Firms that map forests, coasts and pipelines need to photograph a site all day from a clearing with no runway. They want a petrol-engined fixed-wing survey UAV that two people bring in a van, launch from the catapult they already own and land on rough grass.

It carries their camera looking straight down: body 100 × 74 × 42 mm, lens 52 mm across and 40 mm long, 0.33 kg. Pictures must stay sharp with the engine running. Other equipment rides along and changes from job to job. The crew must be able to stop the engine by hand from outside or by radio, and still steer afterwards. Fuel must stay away from batteries and electronics.

The catapult pulls on a 6 mm pin. Two rests, 104 mm apart and 240 mm behind the pin, steady the aircraft.

The maker is a small light-aircraft workshop used to sheet and wood. It cannot laminate fibre and resin, and has no budget for injection moulds.

| Need | Target or limit |
|---|---|
| Volume | 20 a year |
| Launch mass | 12 kg at most |
| Fuel and equipment, camera included | 6.25 kg |
| Flight time | 12 h at 70 km/h |
| Flight loads at 12 kg | +3.8 g and −1.5 g |
| Controllable airspeed | up to 120 km/h |
| Catapult | 6 g at 12 kg |
| Landing | 9 kg at 1.5 m/s of sink |
| Longest piece in the van | 2.2 m |
| Materials and bought parts, without camera | €5,000 |
| All tooling | €8,000 |

**Design reasoning**

**Twelve hours on one tank**

At 12 kg the aircraft weighs 118 N. With a lift-to-drag ratio of 12, which I assume, drag is 9.8 N. At 19.4 m/s that is 190 W, or 290 W at the shaft through a propeller of 65% efficiency. Twelve hours at 0.6 kg/kWh burn 2.1 kg. A 3.5 l tank holds 2.6 kg. A 20 cm³ two-stroke of 1.25 kW has ample power for the climb, and its 1.3 N m turns a 16 × 8 inch propeller directly.

The engine could go behind the wing, but a 406 mm disc there needs two tail booms. In front, it balances a single long tail cone. I lay its cylinder on its side, pointing right, and run the exhaust down that side, away from the camera's glass and the hatches on the left. The silencer passes 11 mm from the ASA shell, whose temperature has to be worked out; it may need a heat shield. The tank's middle lies at 580 mm from the spinner's tip. I estimate the balance point at 557 mm, so the trim hardly changes as the fuel burns. Camera and batteries go ahead of the wing, with a hold of about 1.8 l behind them. If 557 mm holds at 12 kg, taking 2.4 kg out of the hold moves the balance point aft by 36 mm. Its safe range, and ballast for light loads, are still to be settled.

A generator on the engine would tie ignition and controls together. Instead, two battery packs keep them apart. In cruise the servos and avionics take 8.6 W, so 117 Wh last 13.5 h. The ignition has its own pack, with an outside switch and an opto-isolated remote switch in series. Opening either stops the engine and leaves the servos alive.

**Structure without moulds**

Moulded glass-fibre would be the usual airframe, but this shop cannot laminate. The tooling limit also rules out a mould for each of dozens of small pieces. So most of the airframe is laser-cut birch plywood that locates itself by tabs and slots. Blocks with awkward shapes are sintered nylon, which needs no tool.

The front fuselage is full of openings: 140 × 300 mm for the wing, 110 × 279 mm in the belly and a 156 × 154 mm hatch. A stressed skin would be cut to pieces there. A plywood frame carries the loads, and two 0.9 mm formed ASA halves only fair it. Deck and belly lean 1.5° so that each half leaves its tool. Behind the tank the body has a single hatch and runs straight to the stern, so a 0.8 mm plywood skin bends from flat sheet and carries the tail. Its corners are 11 mm in radius, the tightest this plywood takes.

**A wing that fits the van**

A wing of 0.88 m² needs a lift coefficient of about 0.58 at 70 km/h, which is comfortable. It spans 3.0 m, so one piece won't fit a 2.2 m load floor. Three pieces would add a second joint; I split it once, at the centre. The inner panels keep a 320 mm chord out to 1,092 mm. Twelve full ribs then come from one drawing and eight shorter ones from another. The tips rise 94 mm to give roll stability.

At 3.8 g each half lifts 224 N, centred about 0.70 m out, so the centre joint sees 157 N m. The carbon joiner, 24.85 × 22 mm, has a section modulus of 581 mm³ and works at 270 MPa. Where it ends, 450 mm out, 71 N m remains, or about 285 MPa if the 26 × 25 mm spar tube took it alone. The 0.6 mm plywood skins share it. Eight upper and three lower spruce stringers in each half keep them from buckling.

The wing hooks a front tab into the fuselage and takes two M6 bolts behind. The tailplane sits on top of the fin, 300 mm above the thrust line and so clear of the 203 mm propeller radius. The price is a fin that must carry the tailplane's roll.

**Small servos on the surfaces**

At 120 km/h the dynamic pressure is 681 Pa. With hinge-moment coefficients of 0.2, or 0.25 for the rudder, an aileron needs 0.29 N m, the elevator 0.30 and the rudder 0.34. The 16 mm servo arms work 22 mm horns. At half their stall torque the 0.8 N m servos give 0.55 N m at ailerons and rudder, and the 1.0 N m servo gives 0.69 at the elevator. Each surface turns on three or four pinned hinges. The throttle gets a 0.3 N m servo behind the firewall, and a bellows seals its rod.

**Six g on one pin, and no wheels**

Six g at 12 kg is 700 N on the catapult's pin. The pull acts about 130 mm under the balance point and lifts the nose with 91 N m. I design for 220 N up on each of two nylon pads and 350 N down on the hook, which together resist 102 N m about the balance point. A stainless hook sits between two 6 mm plywood keel cheeks, which run from the wing former to the landing beam. The hook opens to the rear, so the pin drops out.

Wheels would add weight and drag, and would catch in rough grass. I use a polyethylene skid on four foam cushions. Their 8,680 mm² at 0.2 MPa push back with 1.7 kN. A 9 kg landing at 1.5 m/s brings 10.1 J, plus 1.1 J from sinking a further 12 mm. I estimate that the foam takes 12 J. The skid is renewed by six screws. The camera's window hangs from the floor, 26 mm above the ground, and doesn't move with it.

The camera stands on four gel mounts of 2 N/mm. With 0.35 kg on them they ring at 24 Hz, well below the 96 Hz or so that a 203 mm pitch needs at 70 km/h. The engine has four rubber isolators of its own.

**Fuel, wires and building order**

The tank stands between two plywood walls. Every hose joint lies in that bay or ahead of the firewall, and the feed passes the batteries unbroken in a conduit. The cables from the nose pass the tank in two closed tubes. Only the wing's leads, with sealed plugs, run through the bay itself. The tail's leads are laid before the skins close, and every flight servo has a plug behind a cover.

The frame is slotted together and bonded first, then avionics and tail cone, then the skins. The tank goes in through the wing's opening, and camera and packs through the left hatch. Each wing is built on its spar tube. The crew slides the halves together, plugs in the leads, tightens two bolts and screws a cover over the joint.

**Against the brief**

- Volume: plywood, printed nylon and a few forming tools suit small numbers; whether the shop has the hours for 20 a year isn't worked out.
- Launch mass, 12 kg: met only by limiting the load.
- Fuel and equipment, 6.25 kg: missed. The floor is meant for it, though its strength isn't shown yet, but that load leaves 5.75 kg for the aircraft, or 6.1 kg with camera and window. I estimate 7.0 kg with them, to be weighed. That allows 5.35 kg in all: a full tank, the camera and 2.4 kg in the hold. I know no cheap way to take 0.9 kg out of the airframe: would the buyer accept 5.35 kg, less whatever a stronger wing and the other changes below add?
- Twelve hours at 70 km/h: the flight pack lasts 13.5 h when new, but 10.8 h once worn to 80%, so it must be renewed well before that or be larger; fuel burn is to be tested.
- +3.8 g and −1.5 g: missed, for want of margin. I expect the skins to hold to about 4 g and −1.7 g, but the first wing gets a load test and must bear 1.5 times the flight loads, 5.7 g and −2.25 g. Closer stringers or thicker skins have to be worked out. The joiner's 270 MPa become 405, and the spar tube's 285 up to 428, which their suppliers must confirm.
- Control to 120 km/h: servo torque suffices by estimate. The surfaces have no balance weights, so the flutter speed is to be calculated, then tested.
- Catapult: pin and rests fit, but the blades reach 83 mm below the pin: how far below it does the buyer's rail lie? 6 g is to be proved by a pull test.
- Landing: not shown. 11.2 J against an estimated 12 J is too close, and the balance point lies over the rear cushions, which have only 60% of the area. Larger cushions must be designed, then drop-tested. Straight after launch, at 12 kg, it takes only about 1.3 m/s.
- Longest piece: met, 1.92 m with the tail on.
- Camera: it fits; sharpness is to be tested.
- Engine stop: met, by the outside switch or by radio, with the servos still powered.
- Fuel kept apart: not yet, and vapour is to be tested. The wing's tab has 0.3 mm of play in the front wall, and a plain 9.6 mm grommet would stand open round the wing's 2.4 mm leads in the rear one. So a nylon cap, bonded to the front wall, closes the tab's guide, and rubber grommets, bonded into the rear wall, sit tight on each lead. They have a flange behind only, so that they slide in, and the leads are threaded through before their connectors are crimped on. The strap slots in the floor still open into the skid from the tank's bay and from the hold: they must be sealed, and the test must cover them also.
- Cost and tooling: not costed; both must be priced against €5,000 and €8,000 before release. Laser-cut plywood, repeated ribs and printed blocks serve both.

One weakness remains: the blades reach 60 mm below the skid and the engine has no brake. With the skid pushed up 12 mm, a propeller that stops within 50° of upright will strike the ground. So I set it on the engine's knurled hub with the blades level where compression stops the crank. That it does stop there is to be proved by stopping the engine in flight, and the crew must stop the engine before touchdown.

The model that follows doesn't have the stronger wing, the larger cushions or the sealed floor slots yet. Its release waits for these, for the prices, calculations and tests named above, and for proof that the propeller stops level; the load and the blades' clearance over the catapult wait for the buyer's answers.

design.py (build123d, millimetres) builds the pieces and their assembly, and ends with product, the parts list, where each made piece names the folder of its shop programs. Its other words: bodies: what moves as one, the first standing still; joins: how the copies of a body hold; joints: a tree, each at 0 in the pose drawn; loops: pins that close a linkage; cables: drawn only; order: each copy with the way it comes from, and how far; show: about six seconds of the product at work; bends: pressed aside as the other moves; yearly: how many are made in a year; spec: the ratings, loads, sizes and flows of such a product; drives: what moves each axis; tools: tool points with their payload; balances: it walks, flies, swims or balances. Part 1 of 5:

FILE: design.py
"""X runs toward the left wing tip, Y aft from the spinner's tip, Z up from the thrust line."""
import math

from build123d import *


SPAN, LENGTH = 3000, 1920
SIDES = (1, -1)  # left, right

SKIN, RIB, PLY, SPAR_PLY, HEAVY_PLY, FIREWALL = 0.6, 2, 3, 3, 6, 9
GLUE = 0.1
BEDDING, SEAM = 0.15, 0.18  # between the fuselage's skin and what is bonded into it, and between its halves

# Fuselage lines: (y, size, half the length over which the corner is eased)
NOSE_Y, FIREWALL_Y, STERN_Y = 156, 211, 1810
HALF_WIDTH = ((NOSE_Y, 50, 0), (470, 90, 10), (730, 90, 20), (STERN_Y, 16, 0))
DECK = ((NOSE_Y, 68, 0), (428, 98, 14), (474, 93, 24), (690, 93, 40), (STERN_Y, 44, 0))
BELLY = ((NOSE_Y, -68, 0), (215, -92, 35), (300, -109, 50), (410, -117, 60), (590, -116, 60), (STERN_Y, 14, 0))
CORNER = 11  # the tightest that the tail cone's plywood bends
DRAFT = 1.5  # deck and belly lean away from the seam, so that each half leaves its tool
SHELL, CONE_SKIN = 0.9, 0.8
COWL_WALL, COWL_LIP = 1.2, 2.5
LOUVRES_Y, LOUVRE_Z, LOUVRE, COWL_DRAIN_AT = (162, 184), 32, (12, 20, 7, 48), (51, 206)  # the cowl's outlets in its left wall: slot, and the hood's length, rise and height
# Openings that straddle the seam: (from y, to y, half width)
WING_OPENING, BELLY_OPENING, FIN_OPENING = (449.5, 750, 70), (292, 571, 55), (1711, 1740, 8.5)
# Hatches in the left wall: (y, z, length, height)
PAYLOAD_HATCH, AVIONICS_HATCH = (362, -9, 156, 154), (850, 0, 116, 104)
HATCH_SHEET, HATCH_GAP, HATCH_CORNER, HATCH_LAND, RIM_LAP, FINGER_NOTCH = 1, 0.6, 8, (8, 12), 6, (20, 14)
# Round holes in the left wall: (y, z)
STOP_SWITCH_AT, MAIN_SWITCH_AT, FILLER_AT, VENT_AT = (251, -30), (772, 10), (540, 62), (640, 62)
SWITCH_HOLE, FITTING_HOLE, STANDOFF_HOLE = 20.2, 9, 12  # for 20 mm snap-in rockers, 9 mm fuel fittings and the silencer's standoffs

# Skid: a polyethylene shoe, renewed by six screws, on two runners and four cushions
SKID_INSET, SKID_CORNER, SKID_WALL, SKID_DRAFT = 8, 10, 1.9, 3
SKID_BOW, SKID_SHOULDER_Y, SKID_EDGE_RADII = (29, 140), 228, (160, 150)  # from above, its sides run out from this (x, y) and then follow the fuselage's
SOLE_BOW, SOLE_FLAT_Y, SOLE_RADII = ((157, -56), (161, -96), (200, -122), (265, -138)), 330, (14, 160, 400, 700)  # corners (y, z), and the last, from which the sole is level
SKID_RIM = ((150, -67), (211, -90.5), (300, -115), (380, -125), (592, -125), (600, -133))  # corners (y, z); it stands 12 clear of the belly along the cushions
SKID_SEAL, SKID_SEAL_Y = (5, 15), (235, 585)  # a sponge strip under the belly closes that gap
# The cushions' foam, of this density, bears up to this stress in MPa as it gives 12 mm: they take 12 J, a landing at 1.5 m/s of sink
CUSHION_DENSITY, CUSHION_STRESS = 80, 0.2
CUSHION_H, CUSHION_OUTER_X, CUSHIONS = 50, 54, ((25, 377, 447), (35, 495, 569))  # width, from y and to y
RUNNER_Y, RUNNER_NOSE, RUNNER_SCREWS = (359, 587), 12, ((46, 369), (42, 471), (36, 578))
WINDOW_D, WINDOW_T, WINDOW_Z, WINDOW_LAND, COLLAR_WALL = 68, 2, -117, 5, 1.2  # the camera's glass, 26 above the ground
PORTHOLE, PORTHOLE_LIP, PORTHOLE_BLEND = 74, 8, 8  # in the sole; its lip is turned up at 45 degrees, so that it rides over the soil
HOOK_WAY = (478, 24)  # from this y to the heel, and so wide, for the catapult's shuttle
CRADLE_PAD, CRADLE_PAD_X, CRADLE_Z = (26, 24), 52, -102  # the shuttle's rear rests bear on two pads under the tank former
BUMPER = (50, 6, 9)  # under the stern: the rudder stays off the ground to 13 degrees nose-up

# Frame: each former's rear face, and what is bonded between them
BAY_Y, HOLD_Y, WING_FORMER_Y, LANDING_BEAM_Y, TANK_FORMER_Y, RADIO_FORMER_Y, FIN_FORMER_Y = 286, 376, 450, 575, 755, 943, 1720
TAIL_FORMERS_Y, FORMER_RIM = (1135, 1330, 1525), 10
FLOOR_Z, FLOOR_HALF, RAIL_H, BEARER_TENON_Z, TEE_BARREL, TRUSS_BAR = -88, (58, 74), 10, (-107, -95), 6, 9
TRUSS_POST = 12  # the side plates' upright over the landing beam, which bears the wing in a landing
SIDE_PLATE_X, SIDE_TABS_Z, SIDE_TABS_Y, SADDLE_TAB_Z, TAB = 66, (-50, 15), (520, 620), 70, 20
FINGERS_Y, FINGERS_Z = (720, 885), (74, -76)  # the side plates' fingers under the tail cone's deck and over its belly: their length and inner edges
# The nose frames pass firewall and wing former by necks (from z, to z), and hook over them with heads (length, overhang)
FIREWALL_NECKS, WING_FORMER_NECKS, BAY_TENON_Z, FRAME_HEAD = ((20, 44), (-44, -20)), ((52, 76), (-90, -66)), (-60, 40), (8, 6)
BOLT_PLATE_Y, BOLT_PLATE_Z = 708, 78
KEEL_DEPTH, KEEL_TABS_Y, BEAM_TABS_X, BEAM_TONGUE = 20, (512, 548), (-24, 24), 14
SPINE_X, SPINE_Z, SPINE_TABS_Z = 3, (-62, 26), (-48, 8)
BAY_WINDOW_Z, BRACKET_SCREWS = (32.5, 68), ((11, 74.5), (37, 74.5))  # the throttle servo comes out aft through this window
BATTERY_TRAY_Z, AVIONICS_TRAY_Z, SHELF_Z, TRAY_TABS_X = 14, -45, 52, (-30, 30)
LONGERON_D, LONGERON_BORE, BATTEN_W, BATTEN_WAIST, STRIP_DEPTH = 3, 2, 12, 8, 6
HOOK_T, HOOK_BOLTS = 3.04, ((502, -98), (546, -98))
HOOK_REACH, HOOK_THROAT, HOOK_TOE, HOOK_EDGE, HOLD_BACK = (-13, 24), (9, -19, -26), 6, 7, (-4, -22, 5)  # from its front bolt; the throat takes a 6 mm pin
GROMMET_HOLE, WING_LEADS_AT, SPINE_WAY, TAIL_RUN_Z = 13, (48, 60), (233, 4), 26
WING_LEAD_WAYS = (2.4, 2)  # holes in the wing leads' grommets, each tight on one lead: diameter, and distance from the middle
DUCT_AT, DUCT, FUEL_DUCT_AT, FUEL_DUCT = (76, 46), (12, 11), (-30, 60), (8, 6)  # closed tubes: for the cables past the tank, and for the fuel hose past the batteries
FIREWALL_WAYS, FIREWALL_LEADS = ((-42, -14), (-10, 0)), (4, 2.4)  # the plug lead and the Hall lead, each tight in a split grommet
BOOT_Z, BOOT_HOLE, BOOT_FLANGE, BOOT_LENGTH, BOOT_FOLDS = 60, 15, 22, 32, 5  # the throttle rod's bellows; the rod moves 10 mm each way

# Wing: s runs aft from the leading edge, h up from the flat underside
WING_Y, WING_Z, CHORD = 440, 94, 320
KINK_X, TIP_RISE = 1092, 94
# The section as corners (s, h), rounded by the radii below
UPPER = ((9, 17), (27, 24.5), (54, 31), (90, 34.5), (132, 35), (180, 31), (230, 22.5), (CHORD, 1.3))
LOWER = ((9, 4), (45, 0), (CHORD, 0))
UPPER_RADII, LOWER_RADII = (150, 200, 450, 420, 600, 450), (450,)
TIP_RUNS = (5, 6, 8, 12, 17, 23, 50)  # the upper skin's slopes are the root's, over these lengths
TIP_UPPER_RADII, TIP_LOWER_RADII = (30, 40, 90, 130, 210, 350), (60,)
TONGUE, GROOVE = 4, (8.5, 7.5)  # of the leading edge: under the skins, and in its back
TAPE, TAPE_FROM_X = 0.3, 252
# Inside the wing
WING_RIBS_X, SHORT_RIBS_X, TIP_RIBS_X = (SIDE_PLATE_X, 190, 316, 442, 530, 617), (700, 784, 879, 990), (1192, 1294, 1396)
SPAR_AT, SPAR_TUBE, JOINER = (104, 17), (26, 25), (24.85, 22, 900)  # (s, h); outside and bore; outside, bore and length
SLEEVE_AT, SLEEVE, REAR_JOINER = (192, 14), (11, 10, 210), (9.85, 8, 400)
BRACE_S, BRACE_H, BRACE_DEPTH = 122, 7, 19
JOINER_CHAMFER, SPAR_HOLES = 0.6, (30, 8)
# Spruce stringers keep the skins, whose face grain runs along the span, from buckling to 4 g and -1.7 g at the greatest mass
STRINGER, STRINGER_RIM = (2, 4), 3.5
STRINGERS_S, STRINGERS_END_X = (range(42, 218, 25), (76, 136, 192)), (SHORT_RIBS_X[3] + RIB, SHORT_RIBS_X[1] + RIB)  # upper and lower
LEAD_AT = (158, 15)
WING_TAB, TAB_PLAY = (2, WING_FORMER_Y - WING_Y, 55, -10, -22), 0.3  # s of its tip, of its neck's front and back; h of its top and bottom
GUIDE_Y, GUIDE_FLARE, GUIDE_WALL = (443, 447.5, 454.5), 3.2, 1.2  # the tab's guide: its front, where it begins to flare, and its mouth
BLOCK_WIDTH, WING_BOLT_S, WING_BOLT_BOSS, WING_BOLT_SEAT = 44, 283, 16, 0.5
# The airspeed probe plugs in through the left leading edge, outside the propeller's wash; so far ahead of the wing it reads within 4% from launch to top speed
PITOT_X, PITOT_H, PITOT_REACH, PITOT_TUBE, PITOT_BASE = 324, 10.5, 115, 4, 8
PITOT_SOCKET_S, PITOT_SCREW_S, PITOT_BARREL = (40, 52), 34, 12
# The grey cover over the wing's centre joint
COVER_S, COVER_HALF, COVER_T = 24, (55, 39), 0.8
COVER_SCREWS_S, INSERT_BOSS = (54, 263), 8

# Tail
TAIL_Z, TAIL_SPAN, TAIL_ROOT_Y, TAIL_TIP_Y, TAIL_THICK = 300, 720, 1685, 1740, 14
FIN_TOP_Y, FIN_SWEEP, FIN_THICK, FIN_FOOT_Z = 1688, 30, 18, 40
TAIL_NOSE, TAIL_CREST, FIN_CREST = (6, 4), (36, 480), (42, 420)  # shoulder of the leading edge; s and radius of the skins' bends
POST_FLARE_Z = 137
# Inside the tail
TAIL_RIBS_X, TAIL_TUBE_Y, TAIL_TUBE, TAIL_BLOCK_HALF = (120, 238), 1778, (8, 6, 490), 22
TAIL_BOLTS_X, TAIL_BOLTS_Y, TAIL_DOWEL_Y = 16, (1738, 1798), 1758
TAIL_BOLTS = [(side * TAIL_BOLTS_X, y) for y in TAIL_BOLTS_Y for side in SIDES]
SEAT_ARM, TAIL_BOLT_WELL, TAIL_BOLT_GRIP = (12, 8), 9.6, 5.2  # width and depth of the fin block's cross arms
FIN_RIBS_Z, FIN_BLOCK_H, FIN_LEAD_Y = (64, 159), 16, 1728
FIN_SPAR_TAPER_Z, FIN_SPAR_TOP_W = 200, 10

# Control surfaces
HINGE_GAP, END_GAP, HINGE_SHANK, HINGE_BLOCK, TRAILING = 2.5, 1.5, 4, (14, 9), 1.3
AILERON_S, AILERON_H, AILERON_X, AILERON_SPAN = 252, 8.5, 854, 467
AILERON_HINGES, AILERON_RIBS = (-205, -78, 78, 205), (-232.5, -116, 116, 232.5)
ELEVATOR_Y, ELEVATOR_HORN_X = 1865, 28
ELEVATOR_HINGES, ELEVATOR_RIBS = (-320, -70, 70, 320), (-359, -240, -120, 140, 250, 359)
RUDDER_CHORD, RUDDER_Z, RUDDER_HORN_Z = 90, (28, 272), 134
RUDDER_HINGES_Z, RUDDER_RIBS_Z = (54, 150, 255), (29, 90, 205, 271)
HORN, HORN_T, HORN_ROOT = 22, 1.9, 26
AILERON_THROW, ELEVATOR_THROW, RUDDER_THROW, THROTTLE_THROW = (-15, 20), 20, 25, 75

# Servos: case length, width, height; the shaft's distance from the case's middle
WING_SERVO, MINI_SERVO, STANDARD_SERVO = (30, 10, 35, 7.5), (35, 15, 31, 9.5), (40, 20, 38, 10)
WING_LUGS = (18.5, 9)
MINI_LUGS, STANDARD_LUGS = (21, 3.5, 15), (24, 5, 10)  # half the hole pitches, and depth under the case's top; standard servo: 48 x 10
SERVO_ARM, ARM_T, ARM_RISE, LUG_T = 16, HORN_T, 4, 2
FRAME, FRAME_WINDOW, FRAME_SCREWS, FRAME_BEAM, SERVO_DEPTH = (66, 62, 13.5), (58, 54), (24, 22), (1.6, 8), 7
AILERON_SERVO_S, RUDDER_SERVO_Y, ELEVATOR_SERVO_AT, THROTTLE_SERVO_AT = 188, 1767, (1760, 252), (243, 47)
LINK_REACH, ROD_ENTRY, BALL_D, BALL_TOP, BALL_RISE = 22, 14, 5.5, 2, 4.5  # the ball's centre stands so far off the middle of its arm or horn
SOCKET_X, SOCKET_FLOOR = 24, 1.2  # each thin servo's plug, beside its pocket
PLUG_COVER, PLUG_COVER_DROP, PLUG_COVER_LAND, PLUG_COVER_SCREWS = (42, 30), 29, 3, 17  # over the elevator servo's plug, so far under the servo

# Engine, on its side with the cylinder to the right
PROP_D, PROP_PITCH, PROP_HUB, PROP_ANGLE = 406, 203, (28, 14), 90  # from upright: set on the hub so that the blades lie level where compression stops the crank
SPINNER_D, SPINNER_WALL, SPINNER_SEAT, BACKPLATE_T, BACKPLATE_RIM = 46, 1.6, 16, 3, 2
BACKPLATE_BORE, BACKPLATE_SPIGOT, EDGE_BREAK = 8.1, 42.4, 0.3  # on the engine's M8 shaft
DRIVE_PIN, DRIVE_PIN_HOLE, DRIVE_PINS_AT, PROP_WASHER = (3, 8), 2.98, ((0, 9.5), (0, -9.5)), (28, 8.2, 2.5)
DRIVER_Y, SHAFT_TIP_Y = 55, 24
CYLINDER_Y, CYLINDER_D, HEAD_X = 118, 64, -82
BEAM_Z, BEAM_T, BEAM_TIP_Y, BEAM_BOLTS_Y, BEAM_DEPTH, BEAM_SCREWS_X = 30, 10, 76, (106, 130), (10, 20), (5, 15)
BEAM_THREAD, TAP_DRILL, LUG, WASHER_T, WAVE_T = 11, 3.3, 6, 0.8, 0.5  # M4
ENGINE_PLATE, PLATE_HOLE, ISOLATOR, ISOLATORS_AT = (78, 92, 4.76), (62, 42, 12), (15, 20), (29, 36)
COWL_SCREWS = [(side * 44, z) for side in SIDES for z in (57, -57)]
CARB_X, CARB_Z, CARB_SCREWS, THROTTLE_X, THROTTLE_Z = -32, 24, ((11, -19), (-11, 19)), -11, 41
INSULATOR_T, INTAKE_RISE, PUMP_RISE = 3, 24, 13  # the intake clears the cowl's lip by 6

# Exhaust
PIPE_D, HEADER_WALL, PIPE_WALL, PIPE_BEND, NECK_BEND = 12.7, 0.9, 0.9, 22, 60
PORT_X, PORT_Z, PORT_SCREWS, FLANGE_T, GASKET_T = -46, -27, 14, 2.66, 0.8  # the 1 mm gasket is squeezed by a fifth
SILENCER_X, SILENCER_Z, SILENCER_Y, SILENCER_D, SILENCER_LENGTH = -115, -17, 442, 28.575, 280
HEADER_CORNERS = ((PORT_X, CYLINDER_Y, PORT_Z), (PORT_X, CYLINDER_Y, -67), (-78, 178, -63), (-80, 215, SILENCER_Z))
NECK_CORNER = (SILENCER_X, 398, SILENCER_Z)
COUPLER_Y, COUPLER_D, COUPLER_LENGTH, COUPLER_GAP = 318, 19, 80, 20
CAP_LENGTH, CAP_DOME, CAP_SPIGOT, CAP_SPIGOT_D, CAP_BORE, TAIL_PIPE = 9, 6, 4, 26.6, 12.8, (120, 30)
CAP_HOLLOW = (22, 6.5)  # drilled from inside: diameter, and depth to the drill's cone
CLIPS_Y, CLIP_DROP, CLIP_T, STANDOFF, STANDOFF_THREAD = (457, 712), 24, 2, (10, 30), 12

# Equipment
TANK, TANK_WALL, TANK_CORNER, TANK_NECK, TANK_BORE, STOPPER_ELBOW = (122, 250, 126), 1.2, 14, 8, 30, 9
TANK_Y, TANK_PAD, TANK_STRAPS_Y, TANK_BELT_Z, FRONT_PAD_Z, TANK_NECK_Y = 580, 5, (482, 675), 2, 15, 540
STRAP_W, STRAP_T = 20, 1.2
STOPPER_WAYS = ((0, -1), (1, 0), (0, 1))
FILTER_AT, FILTER_D, NIPPLE_D, BARB_D, HOSE_TIE = (580, 63), 10, 3.6, 4.4, (4.6, 0.8)
CAMERA, CAMERA_Y, LENS, CAMERA_SCREWS, CAMERA_STUD = (100, 74, 42), 331, (52, 40), (34, 24), 7  # its four holes, as half their pitches, take the gel mounts' studs
DAMPER, CAMERA_WAIST, BOARD_WAIST = (10, 14), 8, 5  # on their gel mounts the camera rings at 24 Hz and the board at 27 Hz; the engine cruises above 67 Hz
SNUB, TRAY_EAR = 3, 54  # the camera's tray may move so far
# Further equipment goes in the hold behind camera and batteries, 70 long, 155 wide and 170 high; the straps are drawn open to this width and height
CARGO_STRAPS_Y, CARGO_STRAP_X, CARGO_LOOP = (389, 423), 26, (107, 130)
HOLD_FENCE_Z, HOLD_WINDOW_Z = -58, (58, 78)
FLIGHT_PACK, FLIGHT_PACK_AT = (94, 68, 36), (-13, 328)  # nine 18650 cells, on the tray
IGNITION_PACK, IGNITION_PACK_AT, IGNITION_STRAP_X = (44, 74, 23), (40, 331), 46  # two 21700 cells, under it
FLIGHT_PLUG, IGNITION_PLUG = (22, 10.2, 5.2, 5), (24, 6, 4, 2.5)  # XT30 and JST RCY, mated, and their pitches: neither fits the other
PACK_PLUG_X, PACK_ROWS_Z, PACK_FUSE, FUSE_REACH = 50, (42, 24), (20, 14, 8), 28  # plugs and fuses lie on the hold former's front, just inside the hatch
IGNITION_BOX, IGNITION_AT = (54, 38, 22), (252, -30)
BOARD, BOARD_CORNER, BOARD_Y, BOARD_HOLES = (84, 96, 1.6), 3, 816, (37, 43)
AUTOPILOT, AUTOPILOT_SCREWS, AUTOPILOT_SOCKET = (38, 38, 22), 15, (4, 26, 6)  # 2 x 13 pins at 2 mm, mated
SERVO_HEADERS = [(x, -36) for x in (-25, -15, -5, 5, 15, 25)]  # 3 pins at 2.54 mm: four surfaces, throttle, ignition cut-off
SENSOR_SOCKETS = [(side * 33, y) for side in SIDES for y in (-18, 0, 18)] + [(33, 32)]  # the last is the power module's
POWER_SOCKET = (16, 40)
SERVO_PLUG, SENSOR_PLUG, POWER_PLUG, WING_PLUG = (3, 2.54, 5, 12), (4, 2, 4.6, 8), (2, 5, 6.4, 14), (7, 2.54, 8, 22)  # pins, pitch, depth, height
REGULATOR_AT, RECEIVER_AT, RADIO_AT, POWER_MODULE_AT, SATELLITE_Y = (32, 910), (3, 916), (-30, 912), (10, 877), 912
CUT_OFF_AT, PICKUP_Y = (262, 12), 670

LEAN = math.tan(math.radians(DRAFT))
FLOOR_TOP = FLOOR_Z + PLY
RUNNER_Z = FLOOR_Z - CUSHION_H - PLY
SOLE_Z = RUNNER_Z - SKID_WALL
THRUST_Z = -SOLE_Z  # the thrust line above the lowest point, the skid's sole
SKID_SCREWS = [(side * x, y) for side in SIDES for x, y in RUNNER_SCREWS]
KEEL_HALF = HOOK_T / 2 + HEAVY_PLY
WALL_SLOPE = (HALF_WIDTH[1][1] - HALF_WIDTH[0][1]) / (HALF_WIDTH[1][0] - NOSE_Y)
CONE_FORMER_Y = TANK_FORMER_Y + PLY
TONGUE_Y = LANDING_BEAM_Y - HEAVY_PLY / 2
SPINE_MORTISES = [(SPINE_X + PLY / 2, z) for z in SPINE_TABS_Z]
ROD_X = THROTTLE_X + BALL_RISE
BRACKET_X = ROD_X + BALL_RISE + ARM_RISE + STANDARD_LUGS[2]
WING_SOCKET_X = HEAVY_PLY + GLUE + WING_PLUG[2] / 2
FIN_TOP_Z = TAIL_Z - TAIL_THICK / 2
PLATE_Y = FIREWALL_Y - ISOLATOR[1]
BEAM_ROOT_Y = PLATE_Y - ENGINE_PLATE[2]
BEAM_LENGTH = BEAM_ROOT_Y - BEAM_TIP_Y
WING_SPAR_S = AILERON_S - HINGE_GAP  # the rear faces of the hinge spars
TAIL_SPAR_Y = ELEVATOR_Y - HINGE_GAP
RUDDER_Y = STERN_Y + SPAR_PLY + HINGE_GAP
TIP_X = SPAN / 2 - PLY
BLOCK_X = HEAVY_PLY + BLOCK_WIDTH / 2
AILERON_FRAME_X = AILERON_X - WING_SERVO[2] / 2 - ARM_RISE
RUDDER_FRAME_Z = RUDDER_HORN_Z - WING_SERVO[2] / 2 - ARM_RISE
EDGE_LENGTH, EDGE_X, TAPE_X = KINK_X - HEAVY_PLY - 2 * GLUE, (KINK_X + HEAVY_PLY) / 2, (KINK_X + TAPE_FROM_X) / 2
FRAME_SPAN = SHORT_RIBS_X[2] - SHORT_RIBS_X[1] - RIB - 2 * GLUE  # from rib to rib, in the wing and in the fin
TAIL_TIP_X = TAIL_SPAN / 2 - PLY
BASE = (Align.CENTER, Align.CENTER, Align.MIN)
HANGING = (Align.CENTER, Align.CENTER, Align.MAX)
UPSIDE_DOWN = Rot(0, 180, 0)


# ---------------------------------------------------------------- lines and sections

def eased(rows, y):
    """The size at y on straight lines whose corners are eased."""
    slope = (rows[1][1] - rows[0][1]) / (rows[1][0] - rows[0][0])
    size = rows[0][1] + slope * (y - rows[0][0])
    for (at, here, ease), (to, there, _) in zip(rows[1:], rows[2:]):
        turn = (there - here) / (to - at) - slope
        slope += turn
        size += turn * (y - at if y > at + ease else max(y - at + ease, 0) ** 2 / (4 * ease))
    return size


def height(line, s):
    """The height of a line of points at s."""
    (s0, h0), (s1, h1) = next(((a, b) for a, b in zip(line, line[1:]) if s <= b[0]), line[-2:])
    return h0 + (h1 - h0) * (s - s0) / (s1 - s0)


def shifted(line, by):
    """The same line, so far to its left."""
    points = [Vector(*p) for p in line]
    lefts = [(b - a).normalized().rotate(Axis.Z, 90) for a, b in zip(points, points[1:])]
    pairs = zip([lefts[0], *lefts], [*lefts, lefts[-1]])
    return [tuple(p + (m + n) * (by / (1 + m.dot(n))))[:2] for p, (m, n) in zip(points, pairs)]


def trace(line, radii):
    """Draws a line of points with its corners rounded, into the open BuildLine."""
    points = [Vector(*p) for p in line]
    start = points[0]
    for before, corner, after, radius in zip(points, points[1:], points[2:], radii):
        back, on = (before - corner).normalized(), (after - corner).normalized()
        half = math.acos(back.dot(on)) / 2
        reach = radius / math.tan(half)
        Line(start, corner + back * reach)
        start = corner + on * reach
        ThreePointArc(corner + back * reach, corner + (back + on).normalized() * (radius / math.sin(half) - radius), start)
    Line(start, points[-1])


def band(line, radii, thick, plane):
    """The section of a sheet that lies to the left of a rounded line (to its right if thick is negative)."""
    other = shifted(line, thick)
    with BuildSketch(plane) as section:
        with BuildLine():
            trace(line, radii)
            trace(other, [r - abs(thick) for r in radii])
            Line(line[0], other[0])
            Line(line[-1], other[-1])
        make_face()
    return section.sketch


def window(u0, u1, v0, v1, radius=0, mode=Mode.SUBTRACT):
    """A rectangle between these edges, cut from (or added to) the open sketch."""
    with Locations(((u0 + u1) / 2, (v0 + v1) / 2)):
        if radius:
            RectangleRounded(abs(u1 - u0), abs(v1 - v0), radius, mode=mode)
        else:
            Rectangle(abs(u1 - u0), abs(v1 - v0), mode=mode)


def slot(u0, u1, v0, v1):
    """A slot for a tab between these edges, with room for the glue."""
    window(min(u0, u1) - GLUE, max(u0, u1) + GLUE, min(v0, v1) - GLUE, max(v0, v1) + GLUE)


def holes(places, diameter):
    with Locations(*places):
        Circle(diameter / 2, mode=Mode.SUBTRACT)


def truss(u0, u1, v0, v1, bays, post=False):
    """Triangular windows between these edges of the open sketch, which leave so many diagonals, and a post on the middle node if it has one."""
    half = TRUSS_BAR / 2
    nodes = [u0 - half + (u1 - u0 + TRUSS_BAR) * k / bays for k in range(bays + 1)]
    for k, u in enumerate(nodes):
        apex, base = (v1 + half, v0 - half) if k % 2 else (v0 - half, v1 + half)
        with BuildSketch(mode=Mode.PRIVATE) as cell:
            Polygon((u, apex), (nodes[min(k + 1, bays)], base), (nodes[max(k - 1, 0)], base), align=None)
            offset(amount=-half, kind=Kind.INTERSECTION)
            if post and 2 * k == bays:
                window(u - TRUSS_POST / 2, u + TRUSS_POST / 2, v0 - half, v1 + half)
            fillet(cell.vertices(), PLY)
        add(cell.sketch, mode=Mode.SUBTRACT)


def corners(u, v):
    return [(i * u, j * v) for i in SIDES for j in SIDES]


PLATE_SCREWS = corners(*ISOLATORS_AT) + [(x, way * BEAM_Z) for x in BEAM_SCREWS_X for way in SIDES]


def plate(outline, thickness):
    with BuildPart() as part:
        extrude(outline, thickness, dir=(0, 0, 1))
    return part.part


def tube(outside, bore, length):
    with BuildPart() as part:
        Cylinder(outside / 2, length, align=BASE)
        if bore:
            Cylinder(bore / 2, length, align=BASE, mode=Mode.SUBTRACT)
    return part.part


def turned(profile):
    """A solid of revolution about Z from (radius, z) points."""
    with BuildPart() as part:
        with BuildSketch(Plane.XZ):
            Polygon(*profile, align=None)
        revolve(axis=Axis.Z)
    return part.part


def across(y):
    """The fuselage's cross plane at y: its u is x, its v is z, and it faces forward."""
    return Plane.XZ.offset(-y)


def skin_at(y):
    return SHELL if y <= TANK_FORMER_Y else CONE_SKIN


def half_hull(y, inset=0, side=1):
    """The corners of half the fuselage's section, from the deck's seam round to the belly's."""
    half, top, bottom = eased(HALF_WIDTH, y) - inset, eased(DECK, y) - inset, eased(BELLY, y) + inset
    return [(0, top), (side * half, top - LEAN * half), (side * half, bottom + LEAN * half), (0, bottom)]


def hull(y, inset=0, plane=Plane.XY):
    with BuildSketch(plane) as section:
        with BuildLine():
            for side in SIDES:
                trace(half_hull(y, inset, side), [max(CORNER - inset, 3)] * 2)
        make_face()
    return section.sketch


def stations(start, end, step):
    count = round((end - start) / step)
    return [start + (end - start) * k / count for k in range(count + 1)]


def wall(y, z, side=1):
    """The outer face of the side wall at (y, z): it faces outward, and its v is z."""
    slope = eased(HALF_WIDTH, y + 0.5) - eased(HALF_WIDTH, y - 0.5)
    return Plane((side * eased(HALF_WIDTH, y), y, z), x_dir=(slope, side, 0), z_dir=(side, -slope, 0))


def longeron_at(y, side, upper):
    """Where the longeron in that corner of the tail cone crosses y."""
    x, z = half_hull(y, CONE_SKIN)[1 if upper else 2]
    inward = (CORNER - CONE_SKIN) * (1 - math.sqrt(0.5)) + (LONGERON_D / 2 + GLUE / 2) * math.sqrt(0.5)
    return Vector(side * (x - inward), y, z + (inward - LEAN * (CORNER - CONE_SKIN)) * (-1 if upper else 1))


def wing_lines(x):
    """The outer faces of the upper and the lower skin at x, as corners and radii."""
    if x <= KINK_X:
        return (UPPER, UPPER_RADII), (LOWER, LOWER_RADII)
    upper = [(CHORD, UPPER[-1][1] + TIP_RISE)]
    for run, a, b in reversed(list(zip(TIP_RUNS, UPPER, UPPER[1:]))):
        upper.insert(0, (upper[0][0] - run, upper[0][1] - run * (b[1] - a[1]) / (b[0] - a[0])))
    s, h = upper[0][0], upper[0][1] - (UPPER[0][1] - LOWER[0][1])
    lower = [(s, h), (s + (h - TIP_RISE) * (LOWER[1][0] - LOWER[0][0]) / LOWER[0][1], TIP_RISE), (CHORD, TIP_RISE)]
    share = (x - KINK_X) / (SPAN / 2 - KINK_X)
    between = lambda root, tip: [(a[0] + (b[0] - a[0]) * share, a[1] + (b[1] - a[1]) * share) for a, b in zip(root, tip)]
    return (between(UPPER, upper), TIP_UPPER_RADII), (between(LOWER, lower), TIP_LOWER_RADII)


def tail_lines(leading, trailing, thick, crest):
    """The same for a symmetric section with a rounded front and parallel sides."""
    half = [(leading + TAIL_NOSE[0], TAIL_NOSE[1]), (leading + crest[0], thick / 2), (trailing, thick / 2)]
    return (half, crest[1:]), ([(s, -h) for s, h in half], crest[1:])


def tailplane_lines(x):
    return tail_lines(TAIL_ROOT_Y + (TAIL_TIP_Y - TAIL_ROOT_Y) * x / (TAIL_SPAN / 2), TAIL_SPAR_Y + 1, TAIL_THICK, TAIL_CREST)


def fin_lines(z):
    return tail_lines(FIN_TOP_Y - (FIN_TOP_Z - z) * math.tan(math.radians(FIN_SWEEP)), STERN_Y - GLUE, FIN_THICK, FIN_CREST)


def fin_plane(z):
    """The fin's level plane at z: its u is y, its v is x."""
    return Plane((0, 0, z), x_dir=(0, 1, 0), z_dir=(0, 0, -1))


def nose_points(lines, grow=0):
    """Round a leading edge's nose from the upper shoulder to the lower: 144 degrees of an oval."""
    (s, top), (_, bottom) = lines[0][0][0], lines[1][0][0]
    depth = UPPER[0][0] if top - bottom > 2 * TAIL_NOSE[1] + 1 else TAIL_NOSE[0]
    middle = (top + bottom) / 2
    turns = [math.radians(a) for a in range(-72, 73, 18)]
    wide, deep = (top - middle) / math.sin(turns[-1]), depth / (1 - math.cos(turns[-1]))
    return [(s - depth + deep - (deep + grow) * math.cos(t), middle - (wide + grow) * math.sin(t)) for t in turns]


def leading_section(lines, plane):
    """The leading-edge moulding: a round nose, and a tongue under both skins. The wing's is grooved for lightness."""
    nose = nose_points(lines)
    upper, lower = shifted(lines[0][0], -SKIN - GLUE), shifted(lines[1][0], SKIN + GLUE)
    s = nose[0][0] - 2 * GLUE
    with BuildSketch(plane) as section:
        with BuildLine():
            curve = Spline(*[(u - 2 * GLUE, v) for u, v in nose])
            Polyline(curve @ 0, (s, height(upper, s)), (s + TONGUE, height(upper, s + TONGUE)), (s + TONGUE, height(lower, s + TONGUE)), (s, height(lower, s)), curve @ 1)
        make_face()
        if nose[0][1] - nose[-1][1] > GROOVE[1] + TONGUE:
            with Locations((s + TONGUE, (nose[0][1] + nose[-1][1]) / 2)):
                SlotOverall(2 * GROOVE[0], GROOVE[1], mode=Mode.SUBTRACT)
    return section.sketch


def tape_section(lines, plane):
    with BuildSketch(plane) as section:
        with BuildLine():
            inner, outer = (Spline(*[(u - 2 * GLUE, v) for u, v in nose_points(lines, grow)]) for grow in (GLUE / 2, GLUE / 2 + TAPE))
            Line(inner @ 0, outer @ 0)
            Line(inner @ 1, outer @ 1)
        make_face()
    return section.sketch


def core(lines, start=None, end=None, inset=SKIN + GLUE):
    """The room between two skins, from behind the leading edge's tongue to where it is a rib's thickness deep."""
    upper, lower = shifted(lines[0][0], -inset), shifted(lines[1][0], inset)
    last = upper[-1][0]
    while height(upper, last) - height(lower, last) < RIB:
        last -= 0.5
    upper[-1], lower[-1] = (last, height(upper, last)), (last, height(lower, last))
    with BuildSketch() as section:
        with BuildLine():
            trace(upper, [r - inset for r in lines[0][1]])
            trace(lower, [r - inset for r in lines[1][1]])
            Line(upper[0], lower[0])
            Line(upper[-1], lower[-1])
        make_face()
        window(start or lines[0][0][0][0] + TONGUE - GLUE, end or last + 1, -SPAN, SPAN, mode=Mode.INTERSECT)
    return section.sketch


def common(*outlines):
    """What a square-edged rib may fill where the skins taper past it."""
    with BuildSketch() as section:
        add(outlines[0])
        for outline in outlines[1:]:
            add(outline, mode=Mode.INTERSECT)
    return section.sketch


def profile(lines, end=None):
    """A whole outer section, for the ribs that close a panel's end."""
    s = lines[0][0][0][0]
    with BuildSketch() as section:
        add(core(lines, start=s - 1, end=end, inset=0))
        with BuildLine():
            curve = Spline(*nose_points(lines))
            Line(curve @ 1, curve @ 0)
        make_face()
    return section.sketch


def skin(first, last, which):
    """The upper (0) or lower (1) skin between two (lines, plane) stations."""
    with BuildPart() as part:
        loft([band(*lines[which], SKIN if which else -SKIN, plane) for lines, plane in (first, last)], ruled=True)
    return part.part


def strip(section, first, last):
    with BuildPart() as part:
        loft([section(*station) for station in (first, last)], ruled=True)
    return part.part


def wing_station(x, side=1):
    return wing_lines(x), Plane.YZ.offset(side * x)


def tailplane_station(x):
    return tailplane_lines(x), Plane.YZ.offset(x)


def fin_station(z):
    return fin_lines(z), fin_plane(z)


# ---------------------------------------------------------------- fuselage skin

def skin_half(side, places, thickness, *openings):
    """Half of the fuselage's skin through these stations, with its share of the openings in deck and belly."""
    with BuildPart() as part:
        loft([band(half_hull(y, 0, side), (CORNER, CORNER), -side * thickness, across(y)) for y in places], ruled=len(places) == 2)
        split(bisect_by=Plane.YZ.offset(side * SEAM / 2), keep=Keep.TOP if side > 0 else Keep.BOTTOM)
        for (start, end, half), line in openings:
            with Locations((0, (start + end) / 2, eased(line, (start + end) / 2))):
                Box(2 * half, end - start, 40, mode=Mode.SUBTRACT)
    return part.part


def shell_half(side):
    return skin_half(side, stations(FIREWALL_Y, TANK_FORMER_Y - GLUE, 10), SHELL, (WING_OPENING, DECK), (BELLY_OPENING, BELLY))


CONE_ENDS = (TANK_FORMER_Y + GLUE, STERN_Y - GLUE)


def cone_half(side):
    return skin_half(side, CONE_ENDS, CONE_SKIN, (FIN_OPENING, DECK))


def pierced(half, hatch, *round_holes):
    """A left half with its hatch's opening and its holes, each (place, diameter)."""
    with BuildPart() as part:
        add(half)
        with BuildSketch(Plane.YZ.offset(HALF_WIDTH[0][1])):
            with Locations(hatch[:2]):
                RectangleRounded(*hatch[2:], HATCH_CORNER)
            for place, diameter in round_holes:
                with Locations(place):
                    Circle(diameter / 2)
        extrude(amount=HALF_WIDTH[1][1], mode=Mode.SUBTRACT)
    return part.part


def make_left_shell():
    return pierced(shell_half(1), PAYLOAD_HATCH, (STOP_SWITCH_AT, SWITCH_HOLE), (FILLER_AT, FITTING_HOLE), (VENT_AT, FITTING_HOLE))


def make_left_cone_skin():
    return pierced(cone_half(1), AVIONICS_HATCH, (MAIN_SWITCH_AT, SWITCH_HOLE))


def make_right_cone_skin():
    return cone_half(-1)


def make_right_shell():
    with BuildPart() as part:
        add(shell_half(-1))
        with BuildSketch(Plane.YZ.offset(-HALF_WIDTH[0][1])):
            with Locations(*[(y, SILENCER_Z - CLIP_DROP) for y in CLIPS_Y]):
                Circle(STANDOFF_HOLE / 2)
        extrude(amount=-HALF_WIDTH[1][1], mode=Mode.SUBTRACT)
    return part.part


def make_cowl():
    rear = FIREWALL_Y - 2 * GLUE
    with BuildPart() as part:
        loft([hull(y, 0, across(y)) for y in stations(NOSE_Y, rear, 10)])
        loft([hull(y, COWL_WALL, across(y)) for y in stations(NOSE_Y + COWL_LIP, rear + 2, 10)], mode=Mode.SUBTRACT)
        extrude(hull(NOSE_Y, COWL_LIP, across(NOSE_Y - 1)), COWL_LIP + 2, dir=(0, 1, 0), mode=Mode.SUBTRACT)
        loft([hull(y, SHELL, across(y)) for y in stations(rear - FRAME_HEAD[0] - 2, rear + 2, 6)], mode=Mode.SUBTRACT)  # room for the nose frames' heads
        with BuildSketch(across(FIREWALL_Y)):  # lugs for four screws into the firewall
            for x, z in COWL_SCREWS:
                window(x - math.copysign(6, x), x * 2, z - 6, z + 6, 3, Mode.ADD)
            add(hull(FIREWALL_Y - PLY, COWL_WALL / 2), mode=Mode.INTERSECT)
        extrude(amount=PLY)
        with Locations(across(FIREWALL_Y - PLY)):
            with Locations(*COWL_SCREWS):
                CounterSinkHole(1.7, 3.1, PLY, 90)
        gap, length, lift, high = LOUVRE
        hoods = [Plane(wall(y, LOUVRE_Z).location * Rot(90, 0, 0)) for y in LOUVRES_Y]
        with BuildSketch(*hoods):  # louvres let air and the carburettor's spit out aft
            Polygon((-2, -COWL_WALL / 2), (length, -COWL_WALL / 2), (length, lift + COWL_WALL), (-2, COWL_WALL / 4), align=None)
        extrude(amount=high / 2 + COWL_WALL, both=True)
        with BuildSketch(*hoods):
            Polygon((0, -2 * COWL_WALL), (gap, -2 * COWL_WALL), (gap, GLUE), (length, GLUE), (length, lift), (0, -GLUE), align=None)
        extrude(amount=high / 2, both=True, mode=Mode.SUBTRACT)
        with Locations((*COWL_DRAIN_AT, eased(BELLY, COWL_DRAIN_AT[1]))):  # drain
            Cylinder(2, 16, mode=Mode.SUBTRACT)
    return part.part


def skid_half(y):
    """Half the skid's width at its sole, behind the shoulder."""
    return eased(HALF_WIDTH, y) - SKID_INSET


SKID_EDGE = (SKID_BOW, (skid_half(SKID_SHOULDER_Y), SKID_SHOULDER_Y), *[(HALF_WIDTH[1][1] - SKID_INSET, y) for y in (HALF_WIDTH[1][0], SKID_RIM[-1][0] + 20)])
SOLE = (*SOLE_BOW, (SOLE_FLAT_Y, SOLE_Z), (SKID_RIM[-1][0] + 30, SOLE_Z))


def skid_plan(z, inset):
    """A level section of the skid's sides, which lean out by their draft."""
    grow = (z - SOLE_Z) * math.tan(math.radians(SKID_DRAFT)) - inset
    edge = shifted(SKID_EDGE, -grow)
    with BuildSketch(Plane.XY.offset(z)) as plan:
        with BuildLine():
            for side in SIDES:
                trace([(side * x, y) for x, y in edge], [r + grow for r in SKID_EDGE_RADII])
            for x, y in (edge[0], edge[-1]):
                Line((x, y), (-x, y))
        make_face()
    return plan.sketch


def skid_form(inset):
    """The skid as a block, before rim, heel and porthole are trimmed; with an inset, the room inside it."""
    top, sole = SOLE[0][1] - 4, shifted(SOLE, inset)
    with BuildPart() as part:
        with BuildSketch(Plane.YZ):
            with BuildLine():
                trace(sole, [r - inset for r in SOLE_RADII])
                Polyline(sole[-1], (sole[-1][0], sole[0][1]), sole[0])
            make_face()
        extrude(amount=HALF_WIDTH[1][1], both=True)
        loft([skid_plan(z, inset) for z in (SOLE_Z - 1, top)], ruled=True, mode=Mode.INTERSECT)
        fillet([e for e in part.edges() if e.center().Z < top - 1 and e.center().Y < SKID_RIM[-1][0] and abs(e.center().X) > SKID_BOW[0]], SKID_CORNER - inset)
        foot, high = PORTHOLE / 2 + PORTHOLE_LIP + inset * math.sqrt(2), PORTHOLE_LIP + 6 + inset
        with Locations((0, CAMERA_Y, SOLE_Z)):
            Cone(foot, foot - high, high, align=BASE, mode=Mode.SUBTRACT)
        fillet([e for e in part.edges(Select.NEW) if e.center().Z < SOLE_Z + PORTHOLE_LIP], PORTHOLE_BLEND - inset)
    return part.part


def make_skid():
    """It rises on its cushions, clear of the belly, and is open at the heel, where it drains."""
    with BuildPart() as part:
        add(skid_form(0))
        add(skid_form(SKID_WALL), mode=Mode.SUBTRACT)
        with BuildSketch(Plane.YZ):
            Polygon(*SKID_RIM, (SKID_RIM[-1][0], SOLE_Z - 1), (SKID_RIM[0][0], SOLE_Z - 1), align=None)
        extrude(amount=HALF_WIDTH[1][1], both=True, mode=Mode.INTERSECT)
        with BuildSketch(Plane.XY.offset(SOLE_Z)):  # for camera and hook
            with Locations((0, CAMERA_Y)):
                Circle(PORTHOLE / 2)
            window(-HOOK_WAY[1] / 2, HOOK_WAY[1] / 2, HOOK_WAY[0], SOLE[-1][0], 8, Mode.ADD)
        extrude(amount=CUSHION_H, mode=Mode.SUBTRACT)
        with Locations(*[Pos(x, y, SOLE_Z) * UPSIDE_DOWN for x, y in SKID_SCREWS]):
            CounterSinkHole(1.7, 3.4, SKID_WALL, 90)
    return part.part


def make_skid_runner():
    """Bonded under one side's two cushions, and carries three tee nuts for the shoe."""
    (narrow, front, _), (wide, rear, _), (nose, tail), x = *CUSHIONS, RUNNER_Y, CUSHION_OUTER_X
    with BuildSketch() as outline:
        Polygon((x, nose), (x, tail), (x - wide, tail), (x - wide, rear - 2), (x - narrow, RUNNER_SCREWS[1][1]), (x - narrow, front - 2), (x - RUNNER_NOSE, nose), align=None)
        fillet(outline.vertices(), PLY)
        holes(RUNNER_SCREWS, 4.6)
    return plate(outline.sketch, PLY)


def cushion(wide, start, end):
    """It carries the load up to the floor, and butts on wing former or landing beam as the skid slides."""
    with BuildPart() as part:
        Box(wide, end - start, CUSHION_H, align=HANGING)
    return part.part


def skid_seal(side):
    wide, high = SKID_SEAL
    with BuildPart() as part:
        for y in stations(*SKID_SEAL_Y, 10):
            top = [(side * x, eased(BELLY, y) + LEAN * x - GLUE / 2) for x in (skid_half(y) - SKID_WALL - by for by in (0, wide))]
            with BuildSketch(across(y)):
                Polygon(*top, *[(x, z - high) for x, z in reversed(top)], align=None)
        loft()
    return part.part


def make_window_collar():
    """Hangs the camera's glass (z = 0) from the floor, clear of the skid's stroke."""
    bore, ledge, top = WINDOW_D / 2 + 0.2, WINDOW_D / 2 - WINDOW_LAND, FLOOR_Z - WINDOW_Z
    rim, seat = bore + COLLAR_WALL, WINDOW_T + GLUE
    return turned([(bore, 0), (rim, 0), (rim, top - COLLAR_WALL), (rim + 2, top - COLLAR_WALL), (rim + 2, top), (bore, top),
                   (bore, seat + COLLAR_WALL), (ledge, seat + COLLAR_WALL), (ledge, seat), (bore, seat)])


def make_cradle_pad():
    """A hard point with a level face, 240 behind the hook: the pair takes 440 N of the launch's nose-up moment. z = 0 on the belly."""
    (wide, long), slope = CRADLE_PAD, eased(BELLY, TANK_FORMER_Y + 0.5) - eased(BELLY, TANK_FORMER_Y - 0.5)
    half, face = long / 2, CRADLE_Z - eased(BELLY, TANK_FORMER_Y) - LEAN * CRADLE_PAD_X
    with BuildPart() as part:
        with BuildSketch(Plane.YZ):
            bedded = [(0, 0), (0, -2 * BEDDING), (-half, -half * slope - 2 * BEDDING)]  # in filled epoxy, where it laps onto the formed shell
            Polygon(*bedded, (-half, -half * slope - 1.3), (5 - half, face), (half - 5, face), (half, half * slope - 1), (half, half * slope), align=None)
        extrude(amount=wide / 2, both=True)
    return part.part


def make_tail_bumper():
    """z = 0 at the stern's lowest point."""
    length, wide, deep = BUMPER
    drop = eased(BELLY, STERN_Y) - eased(BELLY, STERN_Y - length)
    with BuildPart() as part:
        with BuildSketch(Plane.YZ):
            outline = Polygon((0, 0), (-length, -drop), (-length, -drop - 1.5), (-length / 3, -deep), (0, -deep), align=None)
            fillet(outline.vertices().group_by(Axis.Y)[0], 2)
        extrude(amount=wide / 2, both=True)
    return part.part


# ---------------------------------------------------------------- fuselage frame

def former(y, thickness=PLY):
    """A former's outline inside the skin; in the tail cone it is notched for the longerons and the battens' waists."""
    with BuildSketch() as outline:
        add(common(hull(y, skin_at(y) + BEDDING), hull(y - thickness, skin_at(y) + BEDDING)))
        if y > TANK_FORMER_Y:
            for side, way in corners(1, 1):
                at = longeron_at(y - thickness / 2, side, way > 0)
                with Locations(Location((at.X + side * 2, at.Z + way * 2), 45 * side * way)):
                    SlotCenterToCenter(math.hypot(4, 4), LONGERON_D + thickness / 6, mode=Mode.SUBTRACT)
            for line, way in ((DECK, 1), (BELLY, -1))[y == FIN_FORMER_Y:]:
                slot(-BATTEN_WAIST / 2, BATTEN_WAIST / 2, batten_z(line, y) - way * RIB, batten_z(line, y) + way * 5)
    return outline.sketch


def batten_z(line, y):
    """The outer face of the batten under the tail cone's deck or belly seam."""
    return eased(line, y) + (CONE_SKIN + LEAN * BATTEN_W / 2 + GLUE / 2) * (-1 if line is DECK else 1)


def under_skin(line, y, x):
    """Where the edge of an upright plate that reaches out to x meets the deck or the belly."""
    return eased(line, y) + (SHELL + LEAN * x + GLUE / 2) * (-1 if line is DECK else 1)


def frame_edge(y, upper):
    """A nose frame's top or bottom edge, where the wall's corner begins."""
    return half_hull(y)[1][1] - CORNER if upper else half_hull(min(y, BAY_Y))[2][1] + CORNER


def frame_notches(front, necks):
    """In the open sketch of a former with that front face: notches in both sides for the nose frames."""
    x = eased(HALF_WIDTH, front) - (SHELL + GLUE + PLY) * math.hypot(1, WALL_SLOPE)
    for side in SIDES:
        for neck in necks:
            slot(side * x, side * (x + 2 * PLY), *neck)


def firewall_blank():
    with BuildSketch() as outline:
        add(former(FIREWALL_Y + FIREWALL, FIREWALL))
        frame_notches(FIREWALL_Y, FIREWALL_NECKS)
        holes(corners(*ISOLATORS_AT), 5.6)
        holes(COWL_SCREWS, 2)
        holes(FIREWALL_WAYS, GROMMET_HOLE)
        holes([FUEL_DUCT_AT], FUEL_DUCT[0] + 2 * GLUE)
        holes([(ROD_X, BOOT_Z)], BOOT_HOLE)
    return plate(outline.sketch, FIREWALL)


def make_firewall():
    """With two round-ended mortises for the nose spine's tabs."""
    with BuildPart() as part:
        add(firewall_blank())
        with BuildSketch():
            with Locations(*SPINE_MORTISES):
                SlotCenterToCenter(TAB, PLY + 2 * GLUE, rotation=90)
        extrude(amount=FIREWALL, mode=Mode.SUBTRACT)
    return part.part

def on_frame(y, depth):
    """How far along the nose's wall from the firewall's face a cross plane lies, at that depth under the skin's outside."""
    return (y - FIREWALL_Y) * math.hypot(1, WALL_SLOPE) - depth * WALL_SLOPE


def nose_frame():
    """Lies inside the nose's wall, and ties firewall, bay former and wing former together."""
    ahead, behind = (lambda y: on_frame(y, SHELL + GLUE + PLY) - GLUE), (lambda y: on_frame(y, SHELL + GLUE) + GLUE)
    front, rear, (head, overhang) = FIREWALL_Y + FIREWALL, WING_FORMER_Y - PLY, FRAME_HEAD
    knee = DECK[1][0] - DECK[1][2]
    edge = [(behind(front), front), (ahead(BAY_Y), BAY_Y), (ahead(knee), knee), (ahead(rear), rear)]
    with BuildSketch() as outline:
        Polygon(*[(u, frame_edge(y, False)) for u, y in edge[:2] + edge[3:]], *[(u, frame_edge(y, True)) for u, y in reversed(edge)], align=None)
        for necks, start, face, way in ((FIREWALL_NECKS, behind(front), ahead(FIREWALL_Y), -1), (WING_FORMER_NECKS, ahead(rear), behind(WING_FORMER_Y), 1)):
            for z0, z1 in necks:
                window(start - way, face + way, z0, z1, mode=Mode.ADD)
                window(face, face + way * head, z0 - overhang, z1 + overhang, 1.5, Mode.ADD)
        window(ahead(BAY_Y - PLY), behind(BAY_Y), *BAY_TENON_Z)
        holes([(on_frame(STOP_SWITCH_AT[0], 0), side * STOP_SWITCH_AT[1]) for side in SIDES], 42)
    return outline.sketch


def make_left_nose_frame():
    """It is the payload hatch's rim as well."""
    with BuildSketch() as outline:
        add(nose_frame())
        with Locations((on_frame(PAYLOAD_HATCH[0], 0), PAYLOAD_HATCH[1])):
            hatch_opening(PAYLOAD_HATCH)
    return plate(outline.sketch, PLY)


def make_right_nose_frame():
    with BuildSketch() as outline:
        add(nose_frame())
        truss(on_frame(BAY_Y + 8, 0), on_frame(WING_FORMER_Y - 13, 0), frame_edge(BAY_Y, False) + 11, frame_edge(BAY_Y, True) - 8, 2)
    return plate(outline.sketch, PLY)


def seam_strip(line, start, end):
    """Backs the shell's seam from former to former."""
    inward = STRIP_DEPTH * (-1 if line is DECK else 1)
    with BuildSketch() as outline:
        with BuildLine():
            outer, inner = (Spline(*[(y, under_skin(line, y, HEAVY_PLY / 2) + by) for y in stations(start, end, 10)]) for by in (0, inward))
            Line(outer @ 0, inner @ 0)
            Line(outer @ 1, inner @ 1)
        make_face()
    return plate(outline.sketch, HEAVY_PLY)


def make_deck_strip():
    return seam_strip(DECK, FIREWALL_Y + FIREWALL, WING_FORMER_Y - PLY)


def make_chin_strip():
    return seam_strip(BELLY, FIREWALL_Y + FIREWALL, BAY_Y - PLY)


def make_belly_strip():
    return seam_strip(BELLY, LANDING_BEAM_Y, TANK_FORMER_Y - PLY)


def tray_slots(z):
    for x in TRAY_TABS_X:
        slot(x - TAB / 2, x + TAB / 2, z, z + PLY)


def make_bay_former():
    with BuildSketch() as outline:
        add(former(BAY_Y))
        frame_notches(BAY_Y - PLY, ((frame_edge(BAY_Y, False), BAY_TENON_Z[0]), (BAY_TENON_Z[1], frame_edge(BAY_Y, True) + GLUE)))
        slot(-HEAVY_PLY / 2, HEAVY_PLY / 2, under_skin(DECK, BAY_Y - PLY, HEAVY_PLY / 2) - STRIP_DEPTH, eased(DECK, BAY_Y))
        for x0, x1 in ((-54, SPINE_X - 7), (SPINE_X + PLY + 7, 54)):
            window(x0, x1, FLOOR_TOP + 10, BATTERY_TRAY_Z - 8, 8)
        window(-54, 54, *BAY_WINDOW_Z, 8)
        holes(BRACKET_SCREWS, 4.6)
        for z in SPINE_TABS_Z:
            slot(SPINE_X, SPINE_X + PLY, z - TAB / 2, z + TAB / 2)
        tray_slots(FLOOR_Z)
        tray_slots(BATTERY_TRAY_Z)
    return plate(outline.sketch, PLY)


def make_hold_former():
    """The hold's front wall, open toward the hatch over the camera. It carries the battery tray's rear end, and the packs' plugs and fuses."""
    half = eased(HALF_WIDTH, HOLD_Y - PLY) - (SHELL + GLUE + PLY) * math.hypot(1, WALL_SLOPE) - GLUE / 2
    with BuildSketch() as outline:
        add(former(HOLD_Y))
        window(-half, half, FLOOR_TOP, WING_Z, mode=Mode.INTERSECT)
        window(-TAB / 2, TAB / 2, FLOOR_Z, FLOOR_TOP, mode=Mode.ADD)
        slot(-HEAVY_PLY / 2, HEAVY_PLY / 2, under_skin(DECK, HOLD_Y - PLY, HEAVY_PLY / 2) - STRIP_DEPTH, WING_Z)
        for side in SIDES:
            slot(side * (FLOOR_HALF[0] - PLY), side * FLOOR_HALF[0], FLOOR_Z, FLOOR_TOP + RAIL_H)
        window(12 - half, 2 * half, HOLD_FENCE_Z, BATTERY_TRAY_Z - 8, 8)
        with Locations((0, (FLOOR_TOP + HOLD_FENCE_Z) / 2)):
            with GridLocations(34, 0, 3, 1):
                SlotOverall(26, 13, mode=Mode.SUBTRACT)
        window(7 - half, half - 12, *HOLD_WINDOW_Z, 6)
        window(7 - half, 0, BATTERY_TRAY_Z + PLY + 8, HOLD_WINDOW_Z[1], 6)
        tray_slots(BATTERY_TRAY_Z)
    return plate(outline.sketch, PLY)


def side_slots(tabs_z):
    """Slots for the side plates' tabs, and holes for the cable conduits outside them."""
    for side in SIDES:
        for z in tabs_z:
            slot(side * SIDE_PLATE_X, side * (SIDE_PLATE_X + PLY), z - TAB / 2, z + TAB / 2)
        holes([(side * DUCT_AT[0], DUCT_AT[1])], DUCT[0] + 2 * GLUE)


def keel_slot():
    slot(-KEEL_HALF, KEEL_HALF, FLOOR_Z - KEEL_DEPTH + 2, FLOOR_Z - 7)


GUIDE_HALF = HEAVY_PLY + TAB_PLAY + GUIDE_FLARE + GUIDE_WALL
GUIDE_Z = (WING_Z + WING_TAB[4] - TAB_PLAY - 2 * GUIDE_WALL, WING_Z + WING_TAB[3] + TAB_PLAY - GLUE)


def make_wing_former():
    """Closed: it keeps fuel and vapour from the batteries. The belt's slots are stopped with fuel-proof sealant."""
    with BuildSketch() as outline:
        add(former(WING_FORMER_Y))
        frame_notches(WING_FORMER_Y - PLY, WING_FORMER_NECKS)
        side_slots((*SIDE_TABS_Z, SADDLE_TAB_Z))
        slot(-FLOOR_HALF[0], FLOOR_HALF[0], FLOOR_Z, FLOOR_TOP)
        keel_slot()
        slot(-GUIDE_HALF, GUIDE_HALF, *GUIDE_Z)
        for side in SIDES:
            slot(side * (FLOOR_HALF[0] - PLY), side * FLOOR_HALF[0], *BEARER_TENON_Z)
        strap_slots(True, TANK_BELT_Z, TANK[0] / 2)
        holes([FUEL_DUCT_AT], FUEL_DUCT[0] + 2 * GLUE)
    return plate(outline.sketch, PLY)


def make_tab_guide():
    """Lines the wing former's window, and leads the wing's tab in from 3 mm aside."""
    (front, flare, mouth), half = GUIDE_Y, HEAVY_PLY + TAB_PLAY
    with BuildPart() as part:
        with BuildSketch(Plane.XY.offset(GUIDE_Z[0])):
            window(-GUIDE_HALF, GUIDE_HALF, front, mouth, mode=Mode.ADD)
            window(-GUIDE_HALF - 3, GUIDE_HALF + 3, WING_FORMER_Y, WING_FORMER_Y + 2, mode=Mode.ADD)
        extrude(amount=GUIDE_Z[1] - GUIDE_Z[0])
        with BuildSketch(Plane.XY.offset(GUIDE_Z[0] + 2 * GUIDE_WALL)):
            edge = [(half, front), (half, flare), (half + GUIDE_FLARE, mouth)]
            Polygon(*edge, *[(-x, y) for x, y in reversed(edge)], align=None)
        extrude(amount=TAB, mode=Mode.SUBTRACT)
    return part.part


def make_tab_cap():
    """Bonded to the wing former's front round the tab's guide: no vapour passes the tab."""
    front, rear, rim = WING_Y + WING_TAB[0] - 1, WING_FORMER_Y - PLY, 2 * GUIDE_WALL
    with BuildPart() as part:
        with BuildSketch(across(rear)):
            window(-GUIDE_HALF - rim, GUIDE_HALF + rim, GUIDE_Z[0] - rim, GUIDE_Z[1] + rim, mode=Mode.ADD)
        extrude(amount=rear - front + GUIDE_WALL)
        with BuildSketch(across(rear)):
            window(-GUIDE_HALF - GLUE, GUIDE_HALF + GLUE, GUIDE_Z[0] - GLUE, GUIDE_Z[1] + GLUE, mode=Mode.ADD)
        extrude(amount=rear - front, mode=Mode.SUBTRACT)
    return part.part


def make_landing_beam():
    """Takes the rear cushions' drag at landing, and the keel's pull at launch, to the tongues of both side plates."""
    with BuildSketch() as outline:
        add(former(LANDING_BEAM_Y, HEAVY_PLY))
        window(-FLOOR_HALF[1], FLOOR_HALF[1], FLOOR_Z - 40, FLOOR_Z, mode=Mode.INTERSECT)
        for x in BEAM_TABS_X:
            window(x - TAB / 2, x + TAB / 2, FLOOR_Z, FLOOR_TOP, mode=Mode.ADD)
        for side in SIDES:
            slot(side * SIDE_PLATE_X, side * (SIDE_PLATE_X + PLY), FLOOR_Z - BEAM_TONGUE, FLOOR_Z)
        keel_slot()
    return plate(outline.sketch, HEAVY_PLY)


def finger_notches():
    for side in SIDES:
        for z in FINGERS_Z:
            slot(side * SIDE_PLATE_X, side * (SIDE_PLATE_X + PLY), z, 2 * z)


def make_tank_former():
    """Closed but for the cables: it keeps fuel from the electronics."""
    with BuildSketch() as outline:
        add(former(TANK_FORMER_Y))
        side_slots(SIDE_TABS_Z)
        finger_notches()
        tray_slots(FLOOR_Z)
        tray_slots(AVIONICS_TRAY_Z)
        holes([(side * WING_LEADS_AT[0], WING_LEADS_AT[1]) for side in SIDES], GROMMET_HOLE)
    return plate(outline.sketch, PLY)
